We are a young company selling automation to small CNC shops, and five pilot customers are waiting for their first cells.
We need a design for a robotic machine tending cell: it takes blanks from its own store, loads the machine and brings the finished parts back.

1. The robot carries 12 kg at its flange, hand included. Its wrist reaches 1,200 mm in front of its stand, 900 to 1,100 mm above the floor, and returns to a taught place within 0.1 mm.
2. Work: aluminium rounds 88 x 120 mm and blocks 122 x 90 x 120 mm. At least a dozen of each are on board, with room for shafts and odd parts. A batch of up to 80 kg is loaded and kept together.
3. A finished part goes out and a blank goes in on one visit to the machine.
4. The operator loads from the back, standing, between 450 and 1,200 mm high, while the robot serves the machine.
5. The front stays open for setting up the machine. Safety functions: PL d, category 3; distances to ISO 13855.
6. Closed and parked, it stands within 2,100 x 2,000 mm. With two dozen blanks aboard, it weighs at most 1,100 kg. The floor may be drilled.
7. Supply: 230 V single-phase, 3 kW; air at 6 bar. Losing either must not drop a part.
8. Coolant and chips: robot IP65, electrics IP54.
9. A comparison gauge (base 510 x 450 mm, four 44 mm feet, 25 kg) needs a place within the robot's reach.
10. We must be able to strip and repair the whole robot ourselves.
11. 25 cells a year, the first five in nine months. Aim for €60,000 a cell without the gauge, and €50,000 for all tooling.

We weld, machine and assemble. Suppliers nearby forge, mould plastics and rubber, cast by every common method, extrude, print, cut gears, work sheet and coat.

**Design reasoning**

## What the work asks

A block weighs 12.2 × 9 × 12 cm × 2.7 g/cm³ = 3.56 kg. One visit to the machine means carrying two parts, so the hand holds 7.1 kg of work plus its own 2.6 kg: 9.7 kg of the 12.

A full drawer moves 80 kg of parts and about 27 kg of tray and rails. Shut at 0.4 m/s, it brings 0.5 × 107 × 0.4² = 8.6 J.

Repairing the robot ourselves rules out a closed, complete arm. We build the links and buy motors, reducers and controller.

## Where things stand

| Choice | Taken | Alternative | Why it loses |
|---|---|---|---|
| Store | five drawers that run out both ways | single belt | twelve of each part, touching, need at least 12 × 88 + 12 × 90 = 2,136 mm; the cell has 2,100 |
| | | drawers opening only at the front | the operator would load in the robot's space |
| Robot | on a pedestal beside the store | on top of it | the shoulder would stand at 1,232 + 450 = 1,682 mm, for work at 1,100 |
| Deck | slopes 20° to the machine | level | at 900 mm high the wrist reaches 1,180 mm in front, too little; sloped, 1,338 |
| Open front | three laser scanner heads | fence with a door | it stands in the setter's way |
| Stability | floor anchors | ballast | it uses up the mass limit |
| Arm links | sand castings | die castings | seven dies would exceed the tooling budget |

The gauge stands on the cabinet, its feet in four Ø45 sockets. As the waist's axis leans, it turns about 125° to face the gauge's middle; the shoulder would meet the cabinet at about 126°, so there is next to no reserve. The arm's ways into the gauge have to be worked out before release; if J1 falls short, the sockets must move forward.

## Six axes on a leaning base

From waist to wrist centre the arm measures 150 + 600 + √(745² + 115²) = 1,504 mm. Cycloidal reducers drive J1 to J3; shorter strain wave units drive J4 to J6. Each unit has its own output bearing, so the castings need no separate bearing seats.

| Axis | Asked at rest, N m | Rated / peak, N m |
|---|---|---|
| J1 | the lean: (481 + 63 kg × 9.81 × 0.15) × sin 20° = 196; the shoulder adds about 8, estimated | 250 / 860 |
| J2 | payload 12 × 9.81 × 1.45 = 171; with the links about 481, estimated | 412 / 1,029 |
| J3 | payload 100; forearm 10 × 9.81 × 0.52 = 51, wrist 22 and elbow 22, estimated: 195 | 218 / 500 |
| J4 | 12 kg at 0.22 m: 26 | 39 / 98 |
| J5 | two blocks 2 × 3.56 × 9.81 × 0.26 = 18; hand about 5 | 27 / 56 |
| J6 | one block at 0.13 m: 4.6 | 11 / 34 |

J2 is the weak axis. Its reducer sets the limit, since the motor would give 4.8 × 121 = 581 N m before losses. At full stretch the links alone ask 481 − 171 = 310 N m. The hand adds 39 and each block 3.56 × 9.81 × 1.61 = 56: one block makes 405, too near 412 to rely on while the links are estimated, and two make 461. Two blocks, or the full 12 kg, may pass through that pose but not dwell there. At 1,200 mm in front, the full 12 kg still asks about 481 × 1,200 / 1,354 = 426 N m, and two blocks about 409. J2 must get a larger reducer, rated for at least 481 × 1.1 = 529 N m, as the links' share is estimated; whether its motor suffices after losses, and what size and mass this adds, has to be worked out.

The upper arm's slimmest section is about 105 × 101 mm with 10 mm walls. At J2's peak of 1,029 N m it sees about 10 MPa, against about 60 MPa for A356-T6 in fatigue, so strength doesn't size it.

J1, J4 and J5 are belt-driven, which leaves their middles free for the harness. Guide tubes, pressed into the driven links, keep the leads off the spinning input shafts. In the upper arm the leads run through a 34 mm hose held off the cast walls; printed clamps hold them under the cable covers.

## Two grippers, one visit

Two parallel grippers stand in a V: one takes the finished part, the other brings the blank. Two jaws at 270 N and a friction of 0.4 hold 2 × 270 × 0.4 = 216 N; a block weighs 35 N. Without air, springs of 90 N a jaw still hold 72 N against sliding. A block held off-centre twists out sooner, at an estimated 54 N. A full-speed swing asks about 130 N, more than the springs alone can hold. But when the supply fails, a non-return valve at the hand valves traps the grippers' air, with which they hold 54 × 270 / 90 = 162 N. Whether that air lasts through the stop is to be tested. Until it is shown to, the controller must keep a part in hand to 1 m/s and 3 m/s², braking included, a limit not in the model yet: a block then asks at most 3.56 × (9.81 + 3) = 46 N, which the springs alone can hold if friction stays above 0.4 × 46 / 54 = 0.34. Coolant may lower it, so it has to be measured on wet parts; below that, stronger springs are needed. If the mains fail, the brakes may stop the arm harder; the grippers then keep their air, but this is to be tested too.

Notches in the fingers catch a drawer's pull bar, so the drawers need no motors.

## Drawers that open to one side at a time

Each tray is 719 × 740 mm, runs 730 mm to the robot or 800 mm to the operator, and hangs on slides rated for 120 kg. One tray has 16 round pockets, one has 16 rectangular ones, and three carry rod grids for shafts and odd parts.

A bar on the tray lies between two sprung pins. Only one pin is ever drawn back, so a drawer can't be freed to both sides. The front pin also drops behind a drawer that is fully out to the robot, so the robot picks from a locked tray.

A buffer takes the 8.6 J in 9.6 mm, with 2 × 8.6 / 0.0096 = 1.8 kN. On the Ø12 pin, 12 mm from the wall, that gives 1,800 × 12 / 170 mm³ = 127 MPa.

## Making 25 a year with little tooling

| Pieces | Material | Process | What it asks of the shape |
|---|---|---|---|
| Frame | S235 tube 60 × 60 × 4 | sawn, drilled, welded | mostly square cuts |
| Shell, hood, trays, guards | S235, 1.5 to 3 mm | laser, edges rounded where hands reach, folded | straight bends, corner reliefs |
| Cabinet liner | S235, 6 mm | laser, edges rounded where hands reach, drilled, welded | shims at hood and slides take up weld scatter |
| Arm links, forearm cover | A356 | sand cast, milled | 1.5° draft, 3 mm stock on seats |
| Motor and cable covers, elbow lid | PA12 | powder printed, painted | walls of 3 mm or more |
| Flat arm covers | 5052-H32 | laser, edges rounded where hands reach | flat seats |
| Gaskets | NBR or foam | laser | flat sheet |
| Adapter; fingers | 6061-T6; 7075-T6 | milled | pockets open to the cutter |
| Panes | PC, 6 mm | routed | flat, rounded corners |
| Rod grids; tool flange | 304 | laser and saw, edges rounded where hands reach, welded; turned | no paint to wear |
| Pull bars | 42CrMo4 | sawn, tapped, chromed | plain rod |

Bought parts include the drives, controllers, slides, lock cylinders, grippers, scanners and safety relay.

## Power, air and people

The arm controller draws 9 A, and the gauge controller and the 24 V supply 1.3 A each: 11.6 × 230 = 2.7 kW. One machine cable and one air tube rise through the deck to the arm. The switchgear and controllers sit in a closed bay under the drawers, with sealed cable entries and filtered vents.

A stop takes 0.6 s and the response 0.1 s. The fields must therefore reach 1,600 × 0.7 + 1,084 + 100 = 2,304 mm beyond the arm; 2,310 is set.

## Building and reaching it again

The frame is welded and coated first. Electrics, liner, drawers, hood and locks follow. The arm is built from its base outward and bolted on four spacers in milled seats, because a welded plate isn't flat enough. Guards follow, then the screen, gauge, scanners and service panels.

The slides unscrew from inside the cabinet with the hood in place. The J1 belt is reached from inside the pedestal. J1 to J3 have grease nipples and drains.

## Check against the brief

| Need | Verdict |
|---|---|
| 12 kg | missed for dwelling at full stretch (J2: 481 against 412 N m) and, by estimate, at 1,200 mm (426), so J2 needs the larger reducer; within peak when passing through. On J5, 12 kg may sit about 0.12 m beyond the flange |
| 1,200 mm in front | met: 1,338 mm or more over the height range |
| 0.1 mm repeatability | not shown: at 1,504 mm it allows J1 14 arcseconds; the scatter of reducers and belts has to be worked out, then tested |
| A dozen of each; odd parts | met: 16 and 16; three grids. The robot's access to every place is to be tested |
| 80 kg a batch | met by the slides: 107 of 120 kg; tray sag to be tested |
| One visit | two grippers allow it, but until J2's reducer is larger, two blocks can't dwell at full stretch and aren't shown to at 1,200 mm (409 of 412 N m) |
| Loading height | met: tray floor 507 mm, top rim 1,044 mm |
| Loading while the robot works | met, but it moves no drawer while someone stands at the back |
| Open front | met: no guard crosses it; a scanner field stops the arm |
| PL d, category 3; ISO 13855 | field depth met by calculation (2,310 against 2,304 mm) if J2's new drive also stops in 0.6 s, to be measured; PL d to be calculated, safety functions to be tested |
| 2,100 × 2,000 mm | met: about 1,856 × 1,772 over screen and scanners |
| 1,100 kg | met on an estimate of 890 kg; it may come nearer 960, to be weighed |
| 3 kW | 2.7 kW with the present J2 motor; to be added up again with its new drive |
| No dropped part | not shown for wet parts; for a dry block, met when held still and level and, by estimate, when the air fails at the limited speed (springs 54 against 46 N); a mains failure on the move is to be tested. During a stop from full speed, to be tested: trapped air should hold it (162 against 130 N), springs alone would not (54) |
| IP65, IP54 | to be tested |
| Gauge | has its place; reach to be worked out before release |
| Own repair | met down to the bought drives; their makers must be asked what we can repair |
| Five cells in nine months | not shown, suppliers' times are needed; the casting patterns and the lip seals, which are moulded to order, must be ordered first |
| €60,000 and €50,000 | not costed, quotes are needed before release; sand casting, printing and laser-cut sheet serve them |

Known trade-offs:
- A full-speed swing lifts a rear foot with an estimated 440 N, so the anchors are required.
- The scanner fields need much free floor, 2.31 m beyond the arm's reach; the pilot customers have yet to be asked if they have it.
- No head sees the wedge beside the pedestal, so a restart needs a second button from where it is looked into. The risk assessment must still show that this is enough; otherwise a fourth head is needed.
- Large sheet blanks keep square laser edges, where paint lies thin; any that rust in a coolant test must be rounded too. Where hands reach, the laser edges of any sheet would also cut, so there the drawings ask for a radius of 0.5 mm, made on the flat blank before it is folded, welded or coated, which adds handwork.
- Until the trapped air's hold is tested, parts travel at 1 m/s at most, so each visit to the machine takes longer.

Open points, not yet in the model that follows:
- J2's reducer: holds up the release, as castings depend on its size.
- The limit of 1 m/s and 3 m/s² with a part in hand: must be set in the controller before the arm carries parts.

design.py (build123d, millimetres) builds the pieces and their assembly, and ends with product, the parts list, where each made piece names the folder of its shop programs. Its other words: bodies: what moves as one, the first standing still; joins: how the copies of a body hold; joints: a tree, each at 0 in the pose drawn; stops: copies that meet at the end of a range; couples: gears, screws, belts and cables; cables: drawn only; order: each copy with the way it comes from, and how far; show: about six seconds of the product at work; carries: the load of its use; yearly: how many are made in a year; spec: the ratings, loads, sizes and flows of such a product; drives: what moves each axis; tools: tool points with their payload. Part 1 of 7:

FILE: design.py
"""Machine tending cell: a six-axis arm on a sloping pedestal, five two-way drawers, guards and a gauge."""
import math
from collections import defaultdict, namedtuple
from contextlib import contextmanager
from functools import cache

from build123d import *


X, Y, Z = Vector(1, 0, 0), Vector(0, 1, 0), Vector(0, 0, 1)
UP = (Align.CENTER, Align.CENTER, Align.MIN)
DOWN = (Align.CENTER, Align.CENTER, Align.MAX)

# ---------------------------------------------------------------- arm: skeleton
SHOULDER_OUT, SHOULDER_UP = 150, 450
UPPER_ARM_LENGTH = 600
ELBOW_OFFSET, FOREARM_LENGTH = 115, 745
WRIST_LENGTH = 100
POSE = dict(J1=-15.5, J2=-45, J3=57.5, J4=18, J5=23, J6=69)  # J3 is 0 with the forearm square to the upper arm
LIMITS = dict(J1=(-170, 170), J2=(-90, 150), J3=(-90, 80), J4=(-190, 190), J5=(-120, 120), J6=(-360, 360))
DRAFT, STOCK, PRINT = 1.5, 3, 30  # castings: degrees of draft, machining stock, length of core prints
COVER_WALL, COVER_SHEET, CABLE_PLATE = 3, 3, 4
GASKET, RUBBER_SHEET, FOAM_SHEET = 1, 1.2, 1.5  # the gap under a cover, and the sheets that are squeezed into it by 17% and 33%
CABLE_GAP, CABLE_FOAM = 1.8, 3  # the same under a cable cover, whose hub end has no screw: the thicker foam follows it as it gives
STOP_COLLAR = 6.4  # under a printed cover's screws: it meets the seat through the foam

# ---------------------------------------------------------------- arm: bought drives
Motor = namedtuple("Motor", "square length pilot pcd m flange shaft shaft_length plug_at grams name")
MOTORS = dict(
    J1=Motor(90, 114, 80, 100, 6, 10, 19, 36, 90, 4000, "AC servo motor 1 kW 200 V, 3.2 N m, 24 V brake, absolute encoder"),
    J2=Motor(90, 155, 80, 100, 6, 10, 19, 40, 125, 5400, "AC servo motor 1.5 kW 200 V, 4.8 N m, 24 V brake, absolute encoder"),
    J3=Motor(80, 125, 70, 90, 6, 8, 19, 40, 100, 3000, "AC servo motor 750 W 200 V, 2.4 N m, 24 V brake, absolute encoder"),
    J4=Motor(60, 120, 50, 70, 5, 7, 14, 30, 100, 1600, "AC servo motor 400 W 200 V, 1.3 N m, 6,700 rpm at most, 24 V brake, absolute encoder"),
    J5=Motor(40, 98, 30, 46, 4, 5, 8, 25, 78, 750, "AC servo motor 150 W 200 V, 0.48 N m, 6,700 rpm at most, 24 V brake, absolute encoder"),
    J6=Motor(40, 88, 30, 46, 4, 5, 8, 25, 50, 620, "AC servo motor 100 W 200 V, 0.32 N m, 6,700 rpm at most, 24 V brake, absolute encoder"))
# Each reducer seats on z = 0, with its body `depth` below and its output face `height` above, and has its own output bearing.
Reducer = namedtuple("Reducer", "od flange body depth height pcd n m out out_pcd out_n out_m shaft tail ratio grams name")
REDUCERS = dict(
    J1=Reducer(222, 25, 182, 25, 50, 204, 8, 10, 150, 122, 8, 10, 70, 36, 32.5, (7200, 6000, 1400), "cycloidal reducer, hollow unit 50, 32.5 to 1, 490 N m, sealed on its input side, with a grease inlet in its pilot"),
    J2=Reducer(159, 22, 130, 20, 48, 145, 12, 8, 112, 86, 8, 10, 32, 32, 121, (3300, 2700, 300), "cycloidal reducer, unit 42, 121 to 1, 412 N m"),
    J3=Reducer(133, 18, 108, 18, 42, 121, 12, 6, 92, 70, 8, 8, 30, 30, 107, (2000, 1600, 200), "cycloidal reducer, unit 25, 107 to 1, 245 N m"),
    J4=Reducer(115, 9, 90, 28, 21, 102, 12, 4, 76, 57, 8, 5, 42, 34, 50, (1450, 450, 120), "strain wave reducer, hollow unit 25, 50 to 1, 39 N m"),
    J5=Reducer(90, 7, 70, 8, 18, 81, 8, 3, 50, 40, 6, 4, 31, 12, 80, (465, 180, 45), "strain wave reducer, short hollow unit 20, 80 to 1, 34 N m, 74 N m peak, 6,500 rpm at most"),
    J6=Reducer(80, 8, 62, 16, 22, 71, 8, 4, 50, 40, 6, 4, 16, 12, 50, (430, 200, 40), "strain wave reducer, unit 17, 50 to 1, 16 N m"))
R1, R2, R3, R4, R5, R6 = REDUCERS.values()
NOSE_STEP = 4  # each output stands this far out of its case
Belt = namedtuple("Belt", "pitch width teeth motor_teeth input_teeth bore pcd n m")  # bore to m: the hollow input that the driven pulley is screwed to
BELTS = dict(J1=Belt(5, 20, 120, 24, 72, 48, 59, 6, 5), J4=Belt(3, 9, 74, 32, 48, 29, 35.5, 6, 3), J5=Belt(3, 9, 170, 40, 40, 18, 25, 4, 3))
PULLEY_FLANGE, PULLEY_HUB = 1, 7
PULLEY_COLLAR, PULLEY_PLAY = 3, 0.02  # length and play of the collar that centres a driven pulley on its input shaft, H7/g6
GUIDE_TUBES = dict(J1=(45, 39, 118), J4=(27, 23, 80), J5=(16, 13, 51))  # outside, inside, length
TUBE_SEAT = 8
SEALS = dict(J1=(200, 232, 12), J2=(142, 160, 7), J3=(120, 134, 7), J4=(100, 116, 8))  # shaft, bore, width; moulded to the maker's order
SLEEVES, SLEEVE_WALL, SLEEVE_PLAY = dict(J1=18, J2=10, J3=10, J4=14), 1, 0.06  # the hardened tracks of those seals: length, wall, room for retaining compound
PORT, PLUG_LENGTH, NIPPLE_OFF_MOTOR = 6, 6, 8.5  # grease ports, M6 x 1 taper
# J1's grease goes through the base's deck into a groove round the reducer's pilot, enters under the gears, leaves by the output bearing and runs down to the drain.
J1_PORT_R, J1_INLET_Z, J1_DRAIN_Z, GREASE_WAY = 132, 109, 126, 5
ZERO_HOLE = (4, 5)  # one on each side of a joint: a two-pin gauge spans them at the axis' zero
FACE_SEALS, LIP_PRELOAD = dict(J2=(130, 142), J3=(128, 140), J5=(86, 96)), 0.5  # inside, outside; each lip's track is 3 or more clear of every hole
HUB_MOUTHS = dict(J2=128, J3=104)  # in the upper arm's hubs and in the cable plates
# Where each bundle of cores lies in a hollow axis, and its diameter.
HARNESS = dict(J1=dict(J2=(8, -5, 8), trunk=(0, 9, 12), air=(-8, -7, 6), earth=(12, 4, 3)),
               J4=dict(air=(5, 4, 6), J5=(4, -5, 5), J6=(-4, 5, 4), hand=(-5, -4, 5), earth=(0, 0, 2)), J5=dict(J6=(0, 0, 4), earth=(-1, 4, 2)))
ARM_LANES, LANE_HEIGHT = dict(air=(-6, 6), trunk=(5, 12), earth=(14, 3)), 30  # the same under the cable covers
BELT_LANES, BELT_LANE_Y = dict(J6=(0, 4), earth=(4, 2)), 83.5  # and over the J5 belt
GROMMET_THICK, GROMMET_SQUEEZE, GROMMET_BORES = 6, 0.4, dict(J1=32, J4=19.5, J5=10.5)
CLAMP_FOOT, CLAMP_AT, J5_CLAMP_X = 4, 81, -85
# In the upper arm the harness runs in a hose, which a saddle on each hub's web holds clear of the cast walls.
HOSE, HOSE_X, HOSE_RISE, HOSE_END, HOSE_GRIP = (34, 28), -24, 36, 42, 0.6  # outside and bore; from the joints' axes, over the webs, from each axis; squeeze
SADDLE_SCREWS, SADDLE_PILLAR, SADDLE_DECK, SADDLE_RING = [(0, -9.7), (0, 9.7)], (10, 14), 4, (44, 56)  # the pillars stand between the hub's bolts
GAP = 2  # between links

# ---------------------------------------------------------------- arm: base
FOOT_SIZE, FOOT_HEIGHT, FOOT_BOLTS, FOOT_RELIEF = 270, 28, 220, 5
FOOT_SEAT = (26, 2)  # spot face under each bolt's hardened washer, 300 HV: 40 kN press the casting with 134 MPa
FOOT_DOWELS = [(114, 86), (114, -86)]
FOOT_SPARE_HOLES, FOOT_JACKS = [(-86, 114), (-86, -114)], [(84, 120), (84, -120)]  # a second pair for dowels; screws blank the jacking holes
BASE_R, BASE_HEIGHT, BASE_WALL = 133, 215, 12
BOX_REAR, BOX_WIDTH = -252, 194
FOOT_BLEND, BOX_BLEND = 6, 30  # where the round body meets the foot, and the box
BOX_EARTH_SCREWS = [(x, BOX_WIDTH / 2 - 0.5, 28) for x in (-225, -155)]
J1_SEAT, J1_DECK = 115, 20
J1_MOTOR_FACE, J1_PLATE, J1_LEDGE = 90, 6, 11
BASE_SKIRT = 19  # the wall between the foot and the reducer's deck, which is fed through it
BOTTOM_OPENING_R, BOTTOM_COVER_R, BOTTOM_OPENING_WIDTH = 112, 126, 152
REAR_OPENING, REAR_COVER, REAR_MIDDLE = (136, 156), (172, 192), 110
BASE_SOCKET, BASE_AIR_PORT = (-20, REAR_MIDDLE), (32, 50)  # on the rear cover
SOCKET_FLANGE, SOCKET_CUT_OUT, SOCKET_PITCH, SOCKET_PLUG = (43, 140, 4), (35, 108), (32, 130), (120, 84)  # rectangular connector 24B, EN 175301-801; the plug's length and height
SOCKET_SCREWS = [(BASE_SOCKET[0] + s * SOCKET_PITCH[0] / 2, BASE_SOCKET[1] + t * SOCKET_PITCH[1] / 2) for s in (-1, 1) for t in (-1, 1)]
J1_STOP_SEAT, J1_STOP_THICK, J1_STOP_SCREWS = 212, 15, [(-178, -62), (-178, 62)]  # on the box behind the base
J1_STOP_NOSE, J1_STOP_BAR = ((-140, 5), (-164, 9)), (-192, 76)  # the shoulder's rib meets the nose at 171 degrees each way

# ---------------------------------------------------------------- arm: shoulder and upper arm
TURRET_R, TURRET_TOP, TURRET_FLOOR = 130, 286, 22
NECK_ROWS = [(240, -70, 126, -84, 70), (300, -22, 134, -66, 60), (360, 24, 158, -41, 54), (420, 66, 204, -34, 48)]  # z, rear, front, y from, y to
NECK_WALL = 11
RIB_ROOTS = [(218, 126), (260, 124), (300, 132), (350, 144)]  # z, and x where the rib's blend leaves the neck
TURRET_COVER, TURRET_COVER_AT = [(-34, -17), (86, -17), (83, -3), (56, 17), (-32, 17)], (0, 87, 282.5)
TURRET_COVER_SCREWS, TURRET_PORT = [(-24, 0), (18, 0)], (-3, 0)  # clear of the duct
DRUM_R, DRUM_FACE, MOTOR_DRUM_R, MOTOR_DRUM_FACE = 88, 78, 97, -40
MOTOR_DRUM_SHIFT = (-4, 6)  # the motor side stands a little up and back
DRUM_TOP_SCREW = (SHOULDER_OUT, 30, SHOULDER_UP + DRUM_R + 1.4)  # blanks a hole for a cable clip
J2_SEAT, J2_DUCT, J2_DUCT_R = 38, (-86, -102), 33  # duct: from the J2 axis
DUCT_MOUTH = dict(J2=40, J3=54)
J2_COVER_LENGTH, J3_COVER_LENGTH, COVER_SPIGOT = 152, 98, 14
COVER_SCREW_ANGLES = dict(J2=(10, 130, 250), J3=(75, 180, 285))
ARM_ROWS = [(0, 70, -70, 86, 180), (75, 72, -67, 82, 180), (150, 70, -61, 80, 180), (225, 56, -64, 78, 179), (300, 36, -75, 76, 177),
            (375, 18, -87, 74, 175), (450, 14, -97, 73, 172), (525, 40, -90, 73, 168), (600, 60, -60, 78, 162)]  # z, front, back, y from, y to
ARM_PARTING, ARM_CROWN, ARM_WALL, HUB_WEB = 122, 95, 10, 16
HUB_BLEND, BOSS_BLEND = 8, 4
SPRUE_STUB = dict(J2=4, J3=20)  # what stands on each hub as cast
HUB_VENT, HUB_DIMPLE = 6.6, 5  # the casting is bolted down through these
HUB_LIP = 6  # round each hub's mouth: thin enough for the wall to feed it
LOW_HUB_R, LOW_HUB_FACE, TOP_HUB_R, TOP_HUB_FACE = 87, 194, 75, 168
ARM_SIDE_BOSS = (18, 204, 195)
ARM_BLOCK = (1, 48, 494)  # the middle of its end face
ARM_FRONT_BOSS = (34, ARM_PARTING, 374)  # on the parting, so that it draws from the sand
ARM_PAD, ARM_PAD_HEIGHT = (84, 32), 122
ARM_SIDE_SCREWS = [(-28, 172.3, 450), (-72, 172.1, 454), (-31, 222, 196)]  # the last is on the side boss
# Cable covers, by height above the plate: radius at the joint, then the tail's distance and radius.
J2_COVER_ROWS = [(0, 84, 128, 50), (19, 82, 126, 50), (39, 69, 120, 48), (55, 50, 113, 44)]
CABLE_COVER_SCREWS = dict(J2=(76, 38), J3=(50, 38))
J3_COVER_ROWS = [(0, 76, 151, 52), (15, 75, 144, 52), (31, 70, 120, 51), (45, 60, 80, 46)]
RIM_SCREW_SEAT, RIM_SCREW_AT = 11, dict(J2=30, J3=42)

# ---------------------------------------------------------------- arm: elbow, forearm, wrist and tool
ELBOW_REAR, ELBOW_FRONT, ELBOW_HALF, ELBOW_BOTTOM, ELBOW_RIM, ELBOW_TOP = -66, 265, 68, 48, 182, 197
ELBOW_WALL, ELBOW_PAD, ELBOW_LID_FRONT = 9, 72, 307
ELBOW_HEEL, ELBOW_HEEL_R = (-44, 0, 136), 45
ELBOW_HUB_R, ELBOW_HUB_FACE, ELBOW_MOTOR_FACE = 75, 70, -45
NOSE_R, NOSE_FACE = 66, 297
ELBOW_LUG, ELBOW_LUG_LEAN = (30, 26, 32), 18  # on the hub, under the box; it points so many degrees below the forearm
J3_SEAT, J3_DUCT, J3_DUCT_R = 36, (92, 120), 51
J4_SEAT, J4_MOTOR_FACE, J4_MOTOR_LEAN, J4_BRACKET = 262, 200, 22, 5
J4_BRACKET_SCREWS, JUNCTION_AT = [(180, 20), (180, 40)], (112, -28)
J4_SHIM = 5  # under the bracket
LID_SCREWS = [(x, s * y) for x, y in ((-58, 36), (-34, 57), (128, 57), (254, 57)) for s in (-1, 1)]
LID_HOLE = 4.8  # for M4, ISO 273 coarse, as the long printed lid shrinks unevenly
FOREARM_ROOT = NOSE_FACE + GAP - FOREARM_LENGTH
FOREARM_ROWS = [(-436, -62, 62, 44), (-366, -62, 62, 32), (-296, -61, 61, 28), (-226, -59, 59, 26), (-156, -57, 56, 26), (-66, -48, 48, 24)]  # x, far side, half height, corner
FOREARM_COLLAR_R, FOREARM_NOSE, FOREARM_WALL = 63, -88, 8
SIDE_ARM_INNER, SIDE_ARM_FACE, SIDE_ARM_R, SIDE_ARM_REAR, SIDE_ARM_REAR_HALF = 44, 70, 50, -434, 57
FOREARM_COVER_HEIGHT, FOREARM_COVER_WALL = 20, 4
FOREARM_COVER_SCREWS = [(x, s * z) for x, z in ((-402, 48), (-258, 46), (-108, 44), (24, 35)) for s in (-1, 1)]
FOREARM_TOP_SCREWS = [(-372, -32, 62), (-196, -32, 58), (-262, 38, 60)]
FAR_FACE, FAR_MIDDLE, FAR_COVER, FAR_OPENING = -64, -320, (186, 80), (158, 54)
J5_SEAT, J5_MOTOR_FACE, J5_PLATE = 54, 53, 4
NOSE_CAP, NOSE_CORED, NOSE_CAP_PRESS = 68, 64, 0.3  # the cap's bored seat, its cored hole and the rubber's oversize
WRIST_R, WRIST_HALF, WRIST_NOSE = 56, 42, 66
WRIST_ROOM, WRIST_COVER_SCREWS = (42, 16, 34), [(-33, -33), (-33, 33), (48, -36), (48, 36)]
ENCODER_ROOM = (42.5, 44, 6)  # reach behind J5, height and corner: 4 clear of the J6 motor's cap all round
WRIST_TOP_SCREWS = [(x, y, WRIST_R) for x in (4, 42) for y in (-18, 18)]
FLANGE_SCREW_ANGLES = (75, 105, 165, 195, 255, 285)
FLANGE_D, FLANGE_PCD, FLANGE_PILOT, FLANGE_DOWEL = 63, 40, 25, 6  # ISO 9409-1-40-4-M6
ADAPTER_WIDTH, ADAPTER_THICK, ADAPTER_NECK, ADAPTER_APEX, ADAPTER_STEP = 96, 46, 18, 82, 0.5
GRIPPER_AT, GRIPPER_SIZE, GRIPPER_FOOT, GRIPPER_SCREWS = 37, (96, 44, 60), (62, 32), [(10, 16), (24, -16)]
GRIPPER_PORT, GRIPPER_DOWELS = (16, 14), [(-14, 0), (20, 0)]
JAW_LENGTH, JAW_STROKE, JAW_PROUD, JAW_HOLES = 36, 8, 2, (24, 40)
FINGER_WIDTH, FINGER_BASE, FINGER_REACH, FINGER_ROOT, FINGER_FACE, FINGER_BLADE = 32, 22, 88, 15, 50, 13
FINGER_GROOVE, GRIP_PAD, GRIP_PAD_AT = (16, 2), (8, 18, 3), 75  # width and depth; the pads stand 1 proud, at the tips, near the middle of the work
HOOK_AT, HOOK_WIDTH, HOOK_DEPTH = 54, 12, 7  # the notch that takes a drawer's pull bar

# ---------------------------------------------------------------- pedestal and frame
SKIRT, SHEET, PANEL = 30, 3, 2
PEDESTAL_WIDTH, DEPTH, FACET = 630, 940, 115
DECK_FRONT, DECK_REAR, DECK_SLOPE = 605, 845, 20
ARM_ON_DECK, ROBOT_PLATE, ROBOT_PLATE_FACET = 318, (530, 520), 90
MOUNT_PLATE, MOUNT_THICK = (430, 210, 295), 25  # width, reach before and behind the arm
ARM_SPACER, SPACER_SEAT = (24, 13, 7.5), (26, 1)  # the arm stands on four of these, in milled seats and clear of the coated sheets
DECK_HOLE = (270, 760)
TUBE, TUBE_WALL, RAIL_BOTTOM, FOOT_PAD = 60, 4, 65, 20
FRONT_RAIL_Y, REAR_RAIL_Y = 280, DEPTH - SHEET - TUBE / 2
COLUMN_X, FRONT_LEG_Y, REAR_LEG_Y, BRACE_RISE = (150, 480), 185, 455, 380

# ---------------------------------------------------------------- cabinet and drawers
CABINET_WIDTH, CABINET_FRONT, CABINET_FLOOR, CABINET_TOP, CABINET_FACET = 779, 115, 469, 1232, 108
LINER, TOP_PLATE = 6, 4
HOOD_ROOM, HOOD_SHIM_RIM = 2, 15  # the hood lies on the liner's left wall, and has this room at the right one; a shim fills it at each screw
LOWER_FRONT, LOWER_KNEE = 120, 121
LEVELS = [524, 667, 810, 905, 1000]
DRAWN_OUT = [-1, 0, 0, 0, 1]  # toward the arm, shut, toward the operator
DRAWER_Y, TRAY_LENGTH, TRAY_SHEET = 490, 740, 2.5
TRAY_RIB, TRAY_RIB_Y = (30, 10, 1.5), 125
TRAY_BOTTOM, TRAY_LIP, TRAY_SIDE, BAR_HEIGHT, BAR_D = -20, 16, 44, 31, 10
SLIDE_LENGTH, SLIDE_HEIGHT, SLIDE_THICK, SLIDE_STAGE = 790, 48, 19, (-365, 400)  # each of two stages: toward the arm, toward the operator
SLIDE_SCREWS, TRAY_SCREWS = (-270, -110, 150, 330), (-310, -60, 60, 310)
TRAY_SCREW_HOLE = 6  # for M5, in tray and shim: the bought slide's holes scatter by 0.7 over its length
SLIDE_WEB, SLIDE_ACCESS = 3.2, 12  # the outer rail's screws go in from inside the cabinet, through holes in the other two
SLIDE_SHIM = 1  # chosen from 0.5 to 2 to suit the welded liner, so that each slide has 0.2 to 0.5 of float
BILLET, BILLET_PITCH, POCKET_PLAY, INSERT_HEIGHT, INSERT_SCREW_Y = (88, 120), 182, 1, 26, 213
BLOCK, BLOCK_PITCH, BLOCK_FRONT_ROW = (122, 90, 120), (172, 140), -273  # gripped across its depth; the rear row leaves room for the idle gripper
ROD_D, ROD_PITCH, ROD_COUNT, ROD_HEIGHT = 8, 32, 21, 34
# A bar on each tray lies between two pins. The front pin bars the way to the arm, the rear one the way to the operator,
# and they stand one stroke of the drawer apart, so that the front pin also drops behind a drawer that is right out.
LOCK_STROKE, LOCK_HEIGHT, LOCK_PIN, LOCK_PLAY, LOCK_BAR = 15, 44, 12, 0.5, (16, 12)
LOCK_BODY, LOCK_BORE, LOCK_TIP = (32, 44), 20, 4  # the cylinder's square and length; the pin ends so far from the tray's side
# The bar's ends are screwed in and locked, and each sets 3 either way: first the striker, with the drawer on its slides' stops, then the buffer, with it shut.
# A full drawer that is pushed shut at 0.4 m/s brings 8.6 J; the buffer takes them in 9.6 with 1.8 kN, which bend the pin with 127 MPa.
LOCK_BUFFER, LOCK_STUD, LOCK_SET = (15, 32), 20, 3.5  # across and long; the length of both threads; what shows of each beside its nut
LOCK_Y = dict(front=-315, rear=-315 - 2 * SLIDE_STAGE[0])
SENSOR_Y, SENSOR_GAP, SENSOR_LENGTH = (-350, 0), 2, 35  # they see the bar of a drawer on the arm's side, and of one in the cabinet
SENSOR, SENSOR_NUT = 12, 17  # M12 x 1, EN 60947-5-2, of the flush kind, as the steel wall lies close round its face; its nut's flats

# ---------------------------------------------------------------- guards and what they carry
GUARD_LEFT, GUARD_TOP, GUARD_SHEET, GUARD_POST = -852, 2148, 1.5, 30
GUARD_THICK = GUARD_POST + 2 * GUARD_SHEET
WING_FRONT, WING_FACET, WING_BEND = -634, 194, 4
CORNER_POST_Y = DEPTH + GUARD_THICK - 44
GUARD_SEAM, GUARD_RIGHT, GUARD_RIGHT_BOTTOM, GUARD_RIGHT_FACET = -4, 724, 572, 87
LEFT_WINDOW, LEFT_WINDOW_FACET = (-535, 38, 118, 2060), 140
RIGHT_WINDOW, WINDOW_CORNER = (76, 626, 941, 2060), 45
PANE, PANE_LAP, PANE_ROOM, REVEAL, REVEAL_GAP = 6, 18, 2, 3, 1
TAPE, TAPE_GAP = (6, 3), 2  # the foam glazing tape, and the gap between pane and reveal that it is squeezed into
REVEAL_DEPTH = GUARD_POST - PANE - TAPE_GAP
LAMP_STALK, LAMP_SIZE = (20, 108), (60, 108)
SCREEN_SIZE, SCREEN_AT = (500, 255, 40), (-1092, FRONT_RAIL_Y, 1586)
SCREEN_ARM, SCREEN_SHEET = 78, 5
GAUGE_AT, GAUGE_BASE = (-415, 620), (510, 450, 76)

# ---------------------------------------------------------------- standard screws: pitch, clearance hole, head across, key
THREADS = {3: (0.5, 3.4, 5.5, 2.5), 4: (0.7, 4.5, 7, 3), 5: (0.8, 5.5, 8.5, 4), 6: (1, 6.6, 10, 5), 8: (1.25, 9, 13, 6),
           10: (1.5, 11, 16, 8), 12: (1.75, 14, 18, 10), 16: (2, 18, 24, 14)}
RIVET_NUTS = {4: (6, 6.9, 8.7, 4.5), 5: (7, 7.9, 9.8, 5.5), 6: (9, 9.9, 11.2, 6.5), 8: (11, 12, 12.9, 8)}  # hole, head, length as set, thread
NUTS = {"Nut M4": ("ISO4032", 4, 7, 3.2), "Thin nut M6": ("ISO4035", 6, 10, 3), "Thin nut M16": ("ISO4035", 16, 24, 8)}  # standard, thread, flats, height
WASHERS = {8: (8.4, 16, 1.6), 10: (10.5, 20, 2), 12: (13, 24, 2.5)}
# Where two fits locate a piece, the second is a diamond pin. It is pressed in with its lands across the line between them, and takes up 0.07 either way along it.
DIAMOND_PINS = {"Diamond pin 8x45": (8, 45, 22), "Diamond pin 6x20": (6, 20, 12), "Diamond pin 4x10": (4, 10, 6)}  # across, length, pressed shank
DIAMOND_PRESS = 0.02  # the shank, r6, is so much over its hole
DIAMOND_COLLARS = {"Diamond pin 8x45": (11, 6)}  # both of its holes go through, so a collar stops it; the others stand between two floors
DIAMOND_PLAY, DIAMOND_LAND, DIAMOND_WAIST = 0.03, 0.2, 0.7  # the head is so much under its hole; its lands and its waist as shares of the diameter

# ================================================================ features
# Each machined feature cuts the part that is being built and enters its feature list. `way` points out of the metal.
FEATURES = []


def ring(centre, way, pcd, count, start=0):
    """Points on a bolt circle."""
    plane = facing(centre, way)
    return [plane.from_local_coords(spot.position) for spot in PolarLocations(pcd / 2, count, start).local_locations]


def facing(at, way):
    way = Vector(way)
    return Plane(Vector(at), x_dir=Y if abs(way.X) > 0.9 else (X - way * way.X), z_dir=way)


def block(a, b, mode=Mode.ADD):
    """A box between two corners."""
    a, b = Vector(a), Vector(b)
    with Locations((a + b) / 2):
        Box(*(abs(v) for v in b - a), mode=mode)


def barrel(at, way, d, length, end=None, mode=Mode.ADD):
    """A cylinder, or a cone that ends `end` across, from `at` along `way`."""
    with Locations(facing(at, way)):
        Cylinder(d / 2, length, align=UP, mode=mode) if end is None else Cone(d / 2, end / 2, length, align=UP, mode=mode)


def faced(a, b, way):
    """A flat face: all that lies between two corners is milled off."""
    FEATURES.append(dict(kind="face", a=Vector(a), b=Vector(b), way=way))
    block(a, b, Mode.SUBTRACT)


def pocket(a, b, way, corner=11):
    FEATURES.append(dict(kind="pocket", a=Vector(a), b=Vector(b), way=way, corner=corner))
    plane = facing((Vector(a) + Vector(b)) / 2, way)
    size = plane.to_local_coords(Vector(b)) * 2
    with BuildSketch(plane) as outline:
        RectangleRounded(abs(size.X), abs(size.Y), corner)
    extrude(outline.sketch, abs(size.Z) / 2, both=True, mode=Mode.SUBTRACT)


def bore(at, way, d, depth, cored=0, lead=0):
    """A round seat; `cored` is the hole that is there already, `lead` a chamfer at the mouth."""
    FEATURES.append(dict(kind="bore", at=Vector(at), way=way, d=d, depth=depth, cored=cored, lead=lead))
    barrel(at, -way, d, depth, mode=Mode.SUBTRACT)
    if lead:
        barrel(at, -way, d + 2 * lead, lead, d, Mode.SUBTRACT)


def spigot(at, way, d, depth, outside, lead=1):
    """A round boss: the metal round it is taken away, out to `outside`."""
    FEATURES.append(dict(kind="spigot", at=Vector(at), way=way, d=d, depth=depth, outside=outside, lead=lead))
    plane = facing(at, way)
    with BuildSketch(Plane(plane.origin, x_dir=plane.x_dir, z_dir=-plane.y_dir)) as waste:
        Polygon((d / 2 - lead, 0), (d / 2, -lead), (d / 2, -depth), (outside / 2, -depth), (outside / 2, 0), align=None)
    revolve(waste.sketch, Axis(plane.origin, way), mode=Mode.SUBTRACT)


def drilled(points, way, d, depth, kind="drill"):
    """Holes; kind is "drill", "ream", or "flat" for a counterbore."""
    FEATURES.append(dict(kind=kind, points=[Vector(p) for p in points], way=way, d=d, depth=depth))
    with Locations(*[facing(p, way) for p in points]):
        Cylinder(d / 2, depth, align=DOWN, mode=Mode.SUBTRACT)


def tapped(points, way, m, depth, through=False, fine=None):
    """Tapped holes; a blind one is drilled three pitches deeper."""
    pitch = fine or THREADS[m][0]
    FEATURES.append(dict(kind="tap", points=[Vector(p) for p in points], way=way, d=m, depth=depth, through=through, pitch=pitch))
    with Locations(*[facing(p, way) for p in points]):
        Cylinder(m / 2, depth, align=DOWN, mode=Mode.SUBTRACT)
        if not through:
            Cylinder((m - pitch) / 2, depth + 3 * pitch, align=DOWN, mode=Mode.SUBTRACT)


def pin_holes(points, way, d, depth):
    """Blind holes that are drilled and reamed in a jig."""
    drilled(points, way, d, depth, "ream")
    FEATURES[-1]["jig"] = True


def zero_hole(at, way):
    """For the gauge that finds an axis' zero again"""
    pin_holes([at], way, *ZERO_HOLE)


def track(axis):
    """The spigot that carries a lip seal's wear sleeve."""
    return SEALS[axis][0] - 2 * SLEEVE_WALL


def countersunk(points, way, m, depth):
    """Clearance holes for ISO 10642 screws."""
    FEATURES.append(dict(kind="countersink", points=[Vector(p) for p in points], way=way, d=THREADS[m][1], depth=depth, head=2.24 * m))
    with Locations(*[facing(p, way) for p in points]):
        CounterSinkHole(THREADS[m][1] / 2, 1.12 * m, depth, 90)


def nut_holes(points, way, m, wall):
    """Holes for rivet nuts, whose heads are sunk flush."""
    hole, head, *_ = RIVET_NUTS[m]
    FEATURES.append(dict(kind="countersink", points=[Vector(p) for p in points], way=way, d=hole, depth=wall, head=head))
    with Locations(*[facing(p, way) for p in points]):
        CounterSinkHole(hole / 2, head / 2, wall, 90)


def clearance(points, way, m, depth):
    """Clearance holes that come with the blank: cut by the laser, printed, or in a bought part."""
    with Locations(*[facing(p, way) for p in points]):
        Cylinder(THREADS[m][1] / 2, depth, align=DOWN, mode=Mode.SUBTRACT)


def at_x(x, points):
    return [Vector(x, y, z) for y, z in points]


def at_y(y, points):
    return [Vector(x, y, z) for x, z in points]


def at_z(z, points):
    return [Vector(x, y, z) for x, y in points]


def grid(width, height, columns=2, rows=2, centre=(0, 0)):
    return [(centre[0] + width * (i / (columns - 1) - 0.5), centre[1] + height * (j / (rows - 1) - 0.5)) for i in range(columns) for j in range(rows)]


def side(y):
    """The plane across y, with sketch coordinates (x, z); it faces -y."""
    return Plane.XZ.offset(-y)


def turned(profile, centre=(0, 0, 0), way=Z):
    """A solid of revolution; the profile's points are (radius, height) or (radius, height, fillet)."""
    plane = facing(centre, way)
    with BuildPart() as body:
        with BuildSketch(Plane(plane.origin, x_dir=plane.x_dir, z_dir=-plane.y_dir)):
            add(outline(profile))
        revolve(axis=Axis(plane.origin, way))
    return body.part


def outline(points):
    """A polygon; a point with a third number is rounded with that radius."""
    with BuildSketch() as shape:
        Polygon(*[p[:2] for p in points], align=None)
        for x, y, r in [p for p in points if len(p) > 2]:
            fillet(shape.vertices().sort_by_distance((x, y, 0))[0], r)
    return shape.sketch


def teardrop(r, reach, tail_r, angle=0):
    """Two circles joined by their tangents: one on the origin, one `reach` away."""
    lean = math.degrees(math.acos((r - tail_r) / reach))
    spot = lambda x, radius, turn: (X * x + X.rotate(Axis.Z, turn) * radius).rotate(Axis.Z, angle)
    with BuildSketch() as shape:
        with BuildLine():
            ThreePointArc(spot(0, r, lean), spot(0, r, 180), spot(0, r, -lean))
            Line(spot(0, r, -lean), spot(reach, tail_r, -lean))
            ThreePointArc(spot(reach, tail_r, -lean), spot(reach, tail_r, 0), spot(reach, tail_r, lean))
            Line(spot(reach, tail_r, lean), spot(0, r, lean))
        make_face()
    return shape.sketch


def drafted(u0, u1, v0, v1, corners, draft=DRAFT):
    """A rounded section of a casting that is drawn along u and parted at u = 0; corners: the radii at v0 and at v1."""
    a, b = (abs(u) * math.tan(math.radians(draft)) for u in (u0, u1))
    low, high = [(r,) if r else () for r in corners]
    return outline([(u0, v0 + a, *low), (0, v0), (u1, v0 + b, *low), (u1, v1 - b, *high), (0, v1), (u0, v1 - a, *high)])


def drawn(solid, across, low, high, pull):
    """The solid between two heights along `across`, where its faces lean in from the parting through the origin."""
    with BuildPart() as slab:
        with BuildSketch(Plane((0, 0, 0), x_dir=pull, z_dir=pull.cross(across))):
            add(drafted(-250, 250, low, high, (0, 0)))
        extrude(amount=700, both=True)
        add(solid, mode=Mode.INTERSECT)
    return slab.part


def lofted(sections, ruled=False):
    """A solid through (plane, sketch) pairs."""
    return Solid.make_loft([(plane * shape).faces()[0].outer_wire() for plane, shape in sections], ruled)


def taper(length):
    return length * math.tan(math.radians(DRAFT))


def belt_centres(axis):
    """The distance between the pulleys that the belt's length gives."""
    b = BELTS[axis]
    r1, r2, centres = b.input_teeth * b.pitch / math.tau, b.motor_teeth * b.pitch / math.tau, b.teeth * b.pitch / 2
    for _ in range(20):
        a = math.asin((r1 - r2) / centres)
        centres = (b.teeth * b.pitch - r1 * (math.pi + 2 * a) - r2 * (math.pi - 2 * a)) / (2 * math.cos(a))
    return centres


def pulley_width(axis):
    return BELTS[axis].width + 1 + 2 * PULLEY_FLANGE


# ================================================================ arm: castings
# Each link has a skin (its outside as cast), a core (its room, with the prints) and the machining that finishes it.
J1_MOTOR_X = -belt_centres("J1")
J1_PLATE_SCREWS = grid(56, 126, centre=(J1_MOTOR_X, 0))
J1_FACE = J1_SEAT + R1.height
FOOT_HOLES = grid(FOOT_BOLTS, FOOT_BOLTS)
# The screws of both covers stand under 90 apart, so that the sheet presses its gasket all round
BOTTOM_SCREWS = [tuple(p)[:2] for p in ring((0, 0, 0), Z, 2 * BOTTOM_COVER_R - 14, 10) if p.X > -50] + grid(140, 168, 3, 2, (-170, 0)) + [(BOX_REAR + 7, 0)]
REAR_SCREWS = [p for p in grid(REAR_COVER[0] - 18, REAR_COVER[1] - 18, 3, 3, (0, REAR_MIDDLE)) if p != (0, REAR_MIDDLE)]


@cache
def base_skin():
    top = BASE_HEIGHT + STOCK
    with BuildPart() as box:
        with BuildSketch(Plane.XY.offset(-STOCK)) as plan:
            with Locations((BOX_REAR - 5.8, 0)):
                RectangleRounded(200, BOX_WIDTH, 10, align=(Align.MIN, Align.CENTER))
            Circle(BASE_R - 0.3)
            fillet(plan.vertices().filter_by_position(Axis.X, -BASE_R, 0), BOX_BLEND)
        extrude(amount=top - 1, taper=1.1)
        fillet(box.edges().group_by(Axis.Z)[-1], 5)
    with BuildPart() as skin:
        with BuildSketch(Plane.XY.offset(-STOCK)):
            RectangleRounded(FOOT_SIZE, FOOT_SIZE, 12)
        extrude(amount=STOCK + FOOT_HEIGHT + 2 * FOOT_BLEND, taper=DRAFT)
        barrel((0, 0, FOOT_HEIGHT + FOOT_BLEND), Z, 2 * BASE_R, BASE_HEIGHT)
        add(turned([(0, -STOCK), (FOOT_SIZE, -STOCK), (FOOT_SIZE, FOOT_HEIGHT), (BASE_R - 0.5, FOOT_HEIGHT, FOOT_BLEND), (TURRET_R - 1, top), (0, top)]), mode=Mode.INTERSECT)
        add(box.part)
    return skin.part


@cache
def base_core():
    inside, skirt, lip, deck = BASE_R - BASE_WALL, BASE_R - BASE_SKIRT, SEALS["J1"][1] / 2 - 2, R1.body / 2 - STOCK
    with BuildPart() as box:  # the motor's room
        block((BOX_REAR + 11, -BOX_WIDTH / 2 + 11, 16), (-70, BOX_WIDTH / 2 - 11, BASE_HEIGHT - 9))
        fillet(box.edges(), 6)
        barrel((0, 0, J1_SEAT - J1_DECK), Z, 2 * TURRET_R - 4, BASE_HEIGHT, mode=Mode.SUBTRACT)
        for s in (-1, 1):  # ledges for the motor plate
            block((J1_MOTOR_X - 40, s * 53, J1_MOTOR_FACE - STOCK), (J1_MOTOR_X + 40, s * BOX_WIDTH, J1_MOTOR_FACE + J1_LEDGE), Mode.SUBTRACT)
        for x, y in J1_STOP_SCREWS:
            barrel((x, y, J1_STOP_SEAT - 30), Z, 22, 30, 26, Mode.SUBTRACT)
    with BuildPart() as core:
        add(turned([(0, -PRINT), (BOTTOM_OPENING_R - 1, -PRINT), (BOTTOM_OPENING_R, -STOCK), (BOTTOM_OPENING_R, 18), (skirt, 26), (skirt, J1_SEAT - J1_DECK, 5),
                    (deck, J1_SEAT - J1_DECK), (deck, J1_SEAT + STOCK), (inside - 2, J1_SEAT + STOCK, 5), (inside - 2, BASE_HEIGHT - 24, 5), (lip, BASE_HEIGHT - 16),
                    (lip, BASE_HEIGHT + STOCK), (lip - 1, BASE_HEIGHT + PRINT), (0, BASE_HEIGHT + PRINT)]))
        add(box.part)
        with BuildSketch(Plane.XY.offset(-STOCK)) as opening:
            with Locations((BOX_REAR + 12, 0)):
                RectangleRounded(190, BOTTOM_OPENING_WIDTH, 12, align=(Align.MIN, Align.CENTER))
        extrude(opening.sketch, 24)
        extrude(opening.sketch, STOCK - PRINT, taper=2)
        with BuildSketch(Plane.YZ.offset(BOX_REAR + 14)):
            with Locations((0, REAR_MIDDLE)):
                RectangleRounded(*REAR_OPENING, 12)
        extrude(amount=-14 - PRINT)
    return core.part


@cache
def make_base():
    half, top = FOOT_SIZE / 2 + 5, (0, 0, BASE_HEIGHT)
    with BuildPart() as base:
        add(base_skin())
        add(base_core(), mode=Mode.SUBTRACT)
        faced((BOX_REAR - 10, -half, -STOCK - 1), (half, half, 0), -Z)
        pocket((BOX_REAR - 25, -BOX_WIDTH / 2 - 1, 0), (-20, BOX_WIDTH / 2 + 1, FOOT_RELIEF), -Z)  # the foot stands on its four corners
        pocket((20, -75, 0), (half + 15, 75, FOOT_RELIEF), -Z)
        pocket((-75, -half - 15, 0), (75, half + 15, FOOT_RELIEF), -Z)
        bore((0, 0, 0), -Z, 2 * BOTTOM_COVER_R + 2, FOOT_RELIEF, 2 * BOTTOM_OPENING_R)
        pocket((J1_MOTOR_X - 55, -74, J1_MOTOR_FACE - STOCK - 1), (J1_MOTOR_X + 55, 74, J1_MOTOR_FACE), -Z)
        drilled(at_z(0, FOOT_HOLES), -Z, THREADS[12][1], FOOT_HEIGHT)
        drilled(at_z(0, FOOT_DOWELS + FOOT_SPARE_HOLES), -Z, 8, FOOT_HEIGHT, "ream")
        tapped(at_z(0, FOOT_JACKS), -Z, 6, FOOT_HEIGHT, True)
        tapped(at_z(FOOT_RELIEF, BOTTOM_SCREWS), -Z, 4, 8)
        tapped(at_z(J1_MOTOR_FACE, J1_PLATE_SCREWS), -Z, 6, J1_LEDGE, True)
        seats = ring((0, 0, J1_SEAT - J1_DECK - 1), -Z, R1.pcd, R1.n, 22.5)
        drilled(seats, -Z, 18, 3, "flat")
        drilled(seats, -Z, THREADS[R1.m][1], J1_DECK + STOCK + 1)
        faced((-half, -half, BASE_HEIGHT), (half, half, BASE_HEIGHT + STOCK + 1), Z)
        bore(top, Z, SEALS["J1"][1], SEALS["J1"][2] + 1, SEALS["J1"][1] - 2 * STOCK, 1)
        bore((0, 0, J1_SEAT + STOCK + 1), Z, R1.od + 2, STOCK + 1, R1.body - 2 * STOCK)
        bore((0, 0, J1_SEAT), Z, R1.body, J1_DECK + 1, R1.body - 2 * STOCK, 1)
        drilled(at_z(FOOT_HEIGHT + 1, FOOT_HOLES), Z, FOOT_SEAT[0], FOOT_SEAT[1] + 1, "flat")
        for way, start, end in ((-Z, 0, BASE_HEIGHT / 2 + 1), (Z, BASE_HEIGHT, BASE_HEIGHT / 2 - 1)):  # the rear face, half from each side
            pocket((BOX_REAR - 23, -BOX_WIDTH / 2 - 12, start), (BOX_REAR, BOX_WIDTH / 2 + 12, end), way)
        tapped(at_x(BOX_REAR, REAR_SCREWS), -X, 4, BASE_WALL, True)
        pocket((J1_STOP_BAR[0] - 10, -J1_STOP_BAR[1] - 10, J1_STOP_SEAT), (J1_STOP_NOSE[0][0] + 6, J1_STOP_BAR[1] + 10, BASE_HEIGHT + 1), Z, 6)
        tapped(at_z(J1_STOP_SEAT, J1_STOP_SCREWS), Z, 10, 18)
        drilled([(0, -J1_PORT_R, J1_INLET_Z)], -Y, GREASE_WAY, J1_PORT_R - R1.body / 2 + 1)
        tapped([(0, -J1_PORT_R, J1_INLET_Z)], -Y, PORT, 9)
        tapped([(0, -J1_PORT_R, J1_DRAIN_Z)], -Y, PORT, 14, True)
        zero_hole((0, -TURRET_R, BASE_HEIGHT - 20), -Y)
        tapped(BOX_EARTH_SCREWS, Y, 4, 5.2)
    return base.part


J2_AXIS = Vector(SHOULDER_OUT, 0, SHOULDER_UP)
J2_DRUM = J2_AXIS + Vector(MOTOR_DRUM_SHIFT[0], 0, MOTOR_DRUM_SHIFT[1])
J2_DUCT_AT = J2_AXIS + Vector(J2_DUCT[0], 0, J2_DUCT[1])
TURRET_PAD = Plane(TURRET_COVER_AT, x_dir=X, z_dir=Z.rotate(Axis.X, -DRAFT))
J2_PLATE_Y, J3_PLATE_Y = LOW_HUB_FACE + GAP, TOP_HUB_FACE + GAP
DUCTS = dict(J2=J2_DUCT, J3=J3_DUCT)
CABLE_PLANES = {axis: Plane(at, x_dir=(DUCTS[axis][0], 0, DUCTS[axis][1]), z_dir=Y) for axis, at in dict(J2=J2_AXIS + Y * J2_PLATE_Y, J3=Y * J3_PLATE_Y).items()}


def duct_screws(axis, height):
    """On the cable plate, round the duct's mouth."""
    return ring((math.hypot(*DUCTS[axis]), 0, height), Z, DUCT_MOUTH[axis] + 13, 4, 45)

def neck(wall):
    return lofted([(Plane((0, 0, z), x_dir=Y, z_dir=Z), drafted(y0 + wall, y1 - wall, -front + wall, -rear - wall, (28 - wall, 30 - wall), 3)) for z, rear, front, y0, y1 in NECK_ROWS])


def rib_root(x):
    """The coves on both sides of the shoulder's rib."""
    with BuildSketch() as section:
        with BuildLine():
            RadiusArc((x + 12, 15), (x - 2, 31), 22)
            Polyline((x - 2, 31), (x - 8, 0), (x - 2, -31))
            RadiusArc((x - 2, -31), (x + 12, -15), 22)
            Line((x + 12, -15), (x + 12, 15))
        make_face()
    return section.sketch


def cover_screws(axis, centre, r, y):
    """Three places round a motor cover's spigot, each with its outward direction."""
    ways = [Z.rotate(Axis.Y, turn) for turn in COVER_SCREW_ANGLES[axis]]
    return [(Vector(centre) + Y * y + way * r, way) for way in ways]


def grease_ports(centre, axis, seat, mouth, hub_r):
    """The inlet beside the motor, under its cover, and the outlet between the reducer's flange and the lip seal: fresh grease passes through the gears."""
    outlet = (seat + REDUCERS[axis].flange + mouth - SEALS[axis][2]) / 2
    return centre - X * (MOTORS[axis].square / 2 + NIPPLE_OFF_MOTOR), centre + Vector(-hub_r - 0.5, outlet, 0)


def reducer_seat(centre, axis, seat, mouth, hub_r):
    """The pocket of a cycloidal reducer on the +y side of a bulkhead, and the face of its motor on the other."""
    r, motor = REDUCERS[axis], MOTORS[axis]
    bore(centre + Y * mouth, Y, SEALS[axis][1], mouth - seat, r.body - 2 * STOCK, 1)
    bore(centre + Y * seat, Y, r.body, r.depth + 2, motor.pilot - 2 * STOCK, 1)
    bore(centre + Y * (seat - r.depth - 2), Y, motor.pilot, seat - r.depth + STOCK, motor.pilot - 2 * STOCK)
    tapped(ring(centre + Y * seat, Y, r.pcd, r.n, 15), Y, r.m, 2 * r.m + 2)
    bore(centre - Y * (STOCK + 1), -Y, motor.square * 1.36, STOCK + 1, motor.pilot)
    tapped(ring(centre, -Y, motor.pcd, 4, 45), -Y, motor.m, seat - r.depth - 2, True)
    inlet, outlet = grease_ports(centre, axis, seat, mouth, hub_r)
    tapped([inlet], -Y, PORT, seat - r.depth - 2, True)
    tapped([outlet], -X, PORT, 10, True)
    zero_hole(centre + Vector(-hub_r - 1, seat + 10, 0), -X)


def reducer_room(axis, seat, mouth, recess_r, recess_end):
    """The core's profile along such a joint."""
    r, pilot, bulkhead = REDUCERS[axis], MOTORS[axis].pilot / 2 - STOCK, seat - REDUCERS[axis].depth - 2 + STOCK
    wide, body = SEALS[axis][1] / 2 - STOCK, r.body / 2 - STOCK
    return [(0, recess_end - PRINT), (recess_r - 1, recess_end - PRINT), (recess_r, recess_end), (recess_r, -STOCK, 4), (pilot, -STOCK), (pilot, bulkhead), (body, bulkhead),
            (body, seat + STOCK), (wide, seat + STOCK), (wide, mouth + STOCK), (wide - 1, mouth + PRINT), (0, mouth + PRINT)]


def cover_seat(axis, centre, r, face):
    """The spigot of a motor cover, with its three screws."""
    end = face - COVER_SPIGOT
    bore(centre + Y * (end - 10), -Y, 2 * r + 11, 10, 2 * r - 30)
    spigot(centre + Y * end, -Y, 2 * r - 10.4, COVER_SPIGOT, 2 * r + 11)
    for at, way in cover_screws(axis, centre, r - 5.2, face - 6):
        tapped([at], way, 4, 11, True)


@cache
def shoulder_skin():
    end, spigot_r, under = MOTOR_DRUM_FACE - COVER_SPIGOT - STOCK, SEALS["J1"][0] / 2 + STOCK, BASE_HEIGHT + GAP
    turret = turned([(0, under - 8), (TURRET_R, under - 8), (TURRET_R, under), (TURRET_R - 3, 256, 20), (100, TURRET_TOP - 6, 30), (0, TURRET_TOP)])
    rib = lofted([(Plane((0, 0, z), x_dir=Y, z_dir=Z), drafted(-17, 17, -front, -110, (7, 7), 8)) for z, front in ((under - 1, 158), (380, 162))])
    with BuildPart() as skin:
        add(drawn(turned([(0, 0), (spigot_r, 0), (spigot_r, under), (0, under)]), Z, J1_FACE - STOCK - 5.5, SHOULDER_UP, Y))
        add(drawn(turret, Z, under - 6, SHOULDER_UP, Y))
        add(drawn(rib, Z, under + 0.5, SHOULDER_UP, Y))
        add(drawn(lofted([(Plane.XY.offset(z), rib_root(x)) for z, x in RIB_ROOTS], True), Z, RIB_ROOTS[0][0] + 0.5, SHOULDER_UP, Y))
        with BuildSketch(TURRET_PAD):
            add(outline([(-37, -80), (89, -80), *TURRET_COVER[1:]]))
        extrude(amount=-26, taper=5)
        add(neck(0))
        add(turned([(0, 0), (DRUM_R + taper(DRUM_FACE), 0), (DRUM_R, DRUM_FACE + STOCK), (0, DRUM_FACE + STOCK)], J2_AXIS, Y))
        add(turned([(0, end), (MOTOR_DRUM_R - 1, end), (MOTOR_DRUM_R + 0.5, 0), (MOTOR_DRUM_R, 6, 8), (DRUM_R - 12, 34), (0, 34)], J2_DRUM, Y))
        barrel(J2_DUCT_AT, Y, 2 * (J2_DUCT_R + taper(J2_PLATE_Y) * 0.7), J2_PLATE_Y + STOCK, 2 * J2_DUCT_R)
        with BuildSketch(side(0)):  # lug on the drum
            with Locations((J2_AXIS.X - 62, J2_AXIS.Z + 66)):
                RectangleRounded(30, 36, 5, rotation=43)
        extrude(amount=-56, taper=2)
    return skin.part


@cache
def shoulder_core():
    floor, tube = J1_FACE + TURRET_FLOOR, GUIDE_TUBES["J1"][1] / 2 - STOCK
    with BuildPart() as room:
        add(neck(NECK_WALL))
        barrel(J2_AXIS - Y * STOCK, Y, 2 * DRUM_R - 4, DRUM_FACE, mode=Mode.SUBTRACT)
        barrel(J2_DRUM + Y * (MOTOR_DRUM_FACE + 7), -Y, 2 * MOTOR_DRUM_R + 26, 40, mode=Mode.SUBTRACT)
    with BuildPart() as core:
        add(turned([(0, J1_FACE - PRINT - 6), (tube, J1_FACE - PRINT - 6), (tube, floor), (88, floor, 8), (88, 230), (114, 232, 4), (114, 250, 8), (95, TURRET_TOP - 18, 20), (0, TURRET_TOP - 13)]))
        add(room.part)
        add(turned(reducer_room("J2", J2_SEAT, DRUM_FACE, 72, MOTOR_DRUM_FACE - COVER_SPIGOT - STOCK), J2_AXIS, Y))
        add(turned([(0, MOTOR_DRUM_FACE - COVER_SPIGOT - PRINT), (MOTOR_DRUM_R - 15, MOTOR_DRUM_FACE - COVER_SPIGOT - PRINT), (MOTOR_DRUM_R - 14, -STOCK - 1, 4), (0, -STOCK - 1)], J2_DRUM, Y))
        barrel(J2_DUCT_AT, Y, 2 * J2_DUCT_R - 20, J2_PLATE_Y + PRINT, DUCT_MOUTH["J2"] - 1)
    return core.part


@cache
def make_shoulder():
    nose, tube = Vector(0, 0, J1_FACE - STOCK), GUIDE_TUBES["J1"]
    with BuildPart() as shoulder:
        add(shoulder_skin())
        add(shoulder_core(), mode=Mode.SUBTRACT)
        faced((-110, -110, nose.Z - 12), (110, 110, nose.Z), -Z)
        spigot(nose, -Z, track("J1"), BASE_HEIGHT + GAP - nose.Z, 2 * TURRET_R + 2, 2)
        bore(nose, -Z, R1.out, STOCK, tube[1] - 2 * STOCK, 0.5)
        bore((0, 0, J1_FACE), -Z, tube[0], TUBE_SEAT, tube[1] - 2 * STOCK, 0.5)
        bore((0, 0, J1_FACE + TUBE_SEAT), -Z, tube[1], TURRET_FLOOR - TUBE_SEAT + 1, tube[1] - 2 * STOCK)
        tapped(ring((0, 0, J1_FACE), -Z, R1.out_pcd, R1.out_n), -Z, R1.out_m, TURRET_FLOOR, True)
        faced(J2_DUCT_AT + (-40, J2_PLATE_Y, -40), J2_DUCT_AT + (40, J2_PLATE_Y + STOCK + 1, 40), Y)
        tapped([CABLE_PLANES["J2"].from_local_coords(p) for p in duct_screws("J2", 0)], Y, 5, 12)
        bore(J2_AXIS + Y * (DRUM_FACE + STOCK + 1), Y, 2 * DRUM_R + 6, STOCK + 1, SEALS["J2"][1] - 2 * STOCK)
        reducer_seat(J2_AXIS, "J2", J2_SEAT, DRUM_FACE, DRUM_R)
        cover_seat("J2", J2_DRUM, MOTOR_DRUM_R, MOTOR_DRUM_FACE)
        drilled([TURRET_PAD.from_local_coords(TURRET_PORT)], TURRET_PAD.z_dir, 20, 24)  # the harness is greased through this
        tapped([TURRET_PAD.from_local_coords(p) for p in TURRET_COVER_SCREWS], TURRET_PAD.z_dir, 4, 7)
        zero_hole((0, -TURRET_R, BASE_HEIGHT + 13), -Y)
        tapped([DRUM_TOP_SCREW], Z, 4, 7)
    return shoulder.part


def beam_section(front, back, y0, y1, wall):
    """Flat inside and outside, crowned at the front and the back."""
    front, back, y0, y1, crown = front - wall, back + wall, y0 + wall, y1 - wall, ARM_CROWN - wall
    a, b = (crown - math.sqrt(crown ** 2 - (y - ARM_PARTING) ** 2) for y in (y0, y1))
    with BuildSketch() as section:
        with BuildLine():
            ThreePointArc((front - a, y0), (front, ARM_PARTING), (front - b, y1))
            Line((front - b, y1), (back + b, y1))
            ThreePointArc((back + b, y1), (back, ARM_PARTING), (back + a, y0))
            Line((back + a, y0), (front - a, y0))
        make_face()
        fillet(section.vertices(), 5)
    return section.sketch


def beam(wall):
    return lofted([(Plane.XY.offset(z), beam_section(*sizes, wall)) for z, *sizes in ARM_ROWS])


# The upper arm's hubs: axis, height, radius, the link's face beside it, the reducer's output face, the outer face.
HUBS = [("J2", 0, LOW_HUB_R, DRUM_FACE, J2_SEAT + R2.height, LOW_HUB_FACE), ("J3", UPPER_ARM_LENGTH, TOP_HUB_R, ELBOW_HUB_FACE, J3_SEAT + R3.height, TOP_HUB_FACE)]


@cache
def upper_arm_skin():
    with BuildPart() as pad:  # for the name plate
        with BuildSketch(Plane.YZ.offset(60)):
            with Locations((ARM_PARTING, ARM_PAD_HEIGHT)):
                SlotOverall(*ARM_PAD, rotation=90)
        extrude(amount=20)
        barrel((75 - ARM_CROWN, ARM_PARTING, 0), Z, 2 * ARM_CROWN, 200, mode=Mode.INTERSECT)
    with BuildPart() as skin:
        add(beam(0))
        for axis, z, r, inner, seat, outer in HUBS:
            low, high = inner - SEALS[axis][2] - 2 - STOCK, outer + STOCK
            add(turned([(0, low), (r - taper(ARM_PARTING - low), low), (r, ARM_PARTING), (r - taper(high - ARM_PARTING), high), (0, high)], (0, 0, z), Y))
            fillet(skin.edges(Select.NEW), HUB_BLEND)
            body, floor = REDUCERS[axis].body / 2 - STOCK, seat - 2 * STOCK
            add(turned([(0, low - 1), (body + 1, low - 1), (body, floor, 3), (22, floor), (18, seat + HUB_DIMPLE), (0, seat + HUB_DIMPLE)], (0, 0, z), Y), mode=Mode.SUBTRACT)
        x, y, z = ARM_SIDE_BOSS
        with BuildSketch(side(y - 34)):  # seat for a cable clamp or a lifting eye
            add(outline([(x - 62, z - 16, 6), (x + 1, z - 30, 4), (x + 1, z + 22, 4), (x - 62, z + 22, 6)]))
        extrude(amount=-52, taper=5)
        add(turned([(0, -24), (21, -24), (16, -1, 2), (0, 0)], ARM_FRONT_BOSS, X))
        fillet(skin.edges(Select.NEW), BOSS_BLEND)
        add(pad.part)
        x, y, z = ARM_BLOCK
        with BuildSketch(side(y + 62)):  # block under the elbow
            with Locations((x, z)):
                RectangleRounded(32, 30, 5)
        extrude(amount=62, taper=2)
    return skin.part


@cache
def upper_arm_core():
    with BuildPart() as room:
        add(beam(ARM_WALL))
        for axis, z, r, inner, seat, outer in HUBS:
            barrel((0, inner, z), Y, 2 * r - 14, seat + HUB_WEB + 2 - inner, mode=Mode.SUBTRACT)
    with BuildPart() as core:
        add(room.part)
        for axis, z, r, inner, seat, outer in HUBS:
            mouth, web = HUB_MOUTHS[axis] / 2, seat + HUB_WEB
            add(turned([(0, web - HUB_DIMPLE), (16, web - HUB_DIMPLE), (20, web + STOCK), (r - ARM_WALL - 1, web + STOCK, 6), (r - ARM_WALL - 1, outer - 2 * HUB_LIP, 6), (mouth, outer - HUB_LIP), (mouth, outer + STOCK),
                        (mouth - 1, outer + PRINT), (0, outer + PRINT)], (0, 0, z), Y))
    return core.part


def saddle_plane(z, seat):
    """On a hub's web, with y along the beam."""
    return Plane((HOSE_X, seat + HUB_WEB, z), x_dir=X if z else -X, z_dir=Y)


@cache
def make_upper_arm():
    with BuildPart() as arm:
        add(upper_arm_skin())
        add(upper_arm_core(), mode=Mode.SUBTRACT)
        for axis, z, r, inner, seat, outer in HUBS:
            reducer, end = REDUCERS[axis], inner - SEALS[axis][2] - 2
            bore((0, end - SPRUE_STUB[axis], z), -Y, 2 * r + 2, SPRUE_STUB[axis], reducer.body)
            spigot((0, end, z), -Y, track(axis), inner + GAP - end, 2 * (r + HUB_BLEND + 1))
            bore((0, end - STOCK - 1, z), -Y, reducer.body + 2, seat - end + 1, 40)
            bore((0, seat - STOCK, z), -Y, reducer.out, STOCK, 40, 0.5)
            drilled([(0, seat + HUB_DIMPLE, z)], -Y, HUB_VENT, HUB_WEB - 2 * HUB_DIMPLE)
            drilled(ring((0, seat, z), -Y, reducer.out_pcd, reducer.out_n), -Y, THREADS[reducer.out_m][1], HUB_WEB)
            bore((0, outer + 2 * STOCK, z), Y, 2 * (r + HUB_BLEND + 1), 2 * STOCK, HUB_MOUTHS[axis] - 2)
            bore((0, seat + HUB_WEB + STOCK + 1, z), Y, reducer.out_pcd + 22, STOCK + 1, 40)
            tapped([saddle_plane(z, seat).from_local_coords(p) for p in SADDLE_SCREWS], Y, 4, 9)
            zero_hole((-r, seat + HUB_WEB / 2, z), -X)
        tapped([ARM_SIDE_BOSS, ARM_FRONT_BOSS], X, 8, 12)
        tapped(ARM_SIDE_SCREWS[:2], Y, 5, ARM_WALL + 2, True)
        tapped(ARM_SIDE_SCREWS[2:], Y, 5, 6)
    return arm.part


J4_AXIS = Vector(0, 0, ELBOW_OFFSET)
J4_MOTOR_AT = J4_AXIS + X * J4_MOTOR_FACE + Z.rotate(Axis.X, J4_MOTOR_LEAN) * belt_centres("J4")
J3_DUCT_AT = Vector(J3_DUCT[0], 0, J3_DUCT[1])
JUNCTION_SCREWS = [(JUNCTION_AT[0] + s * 26, JUNCTION_AT[1]) for s in (-1, 1)]
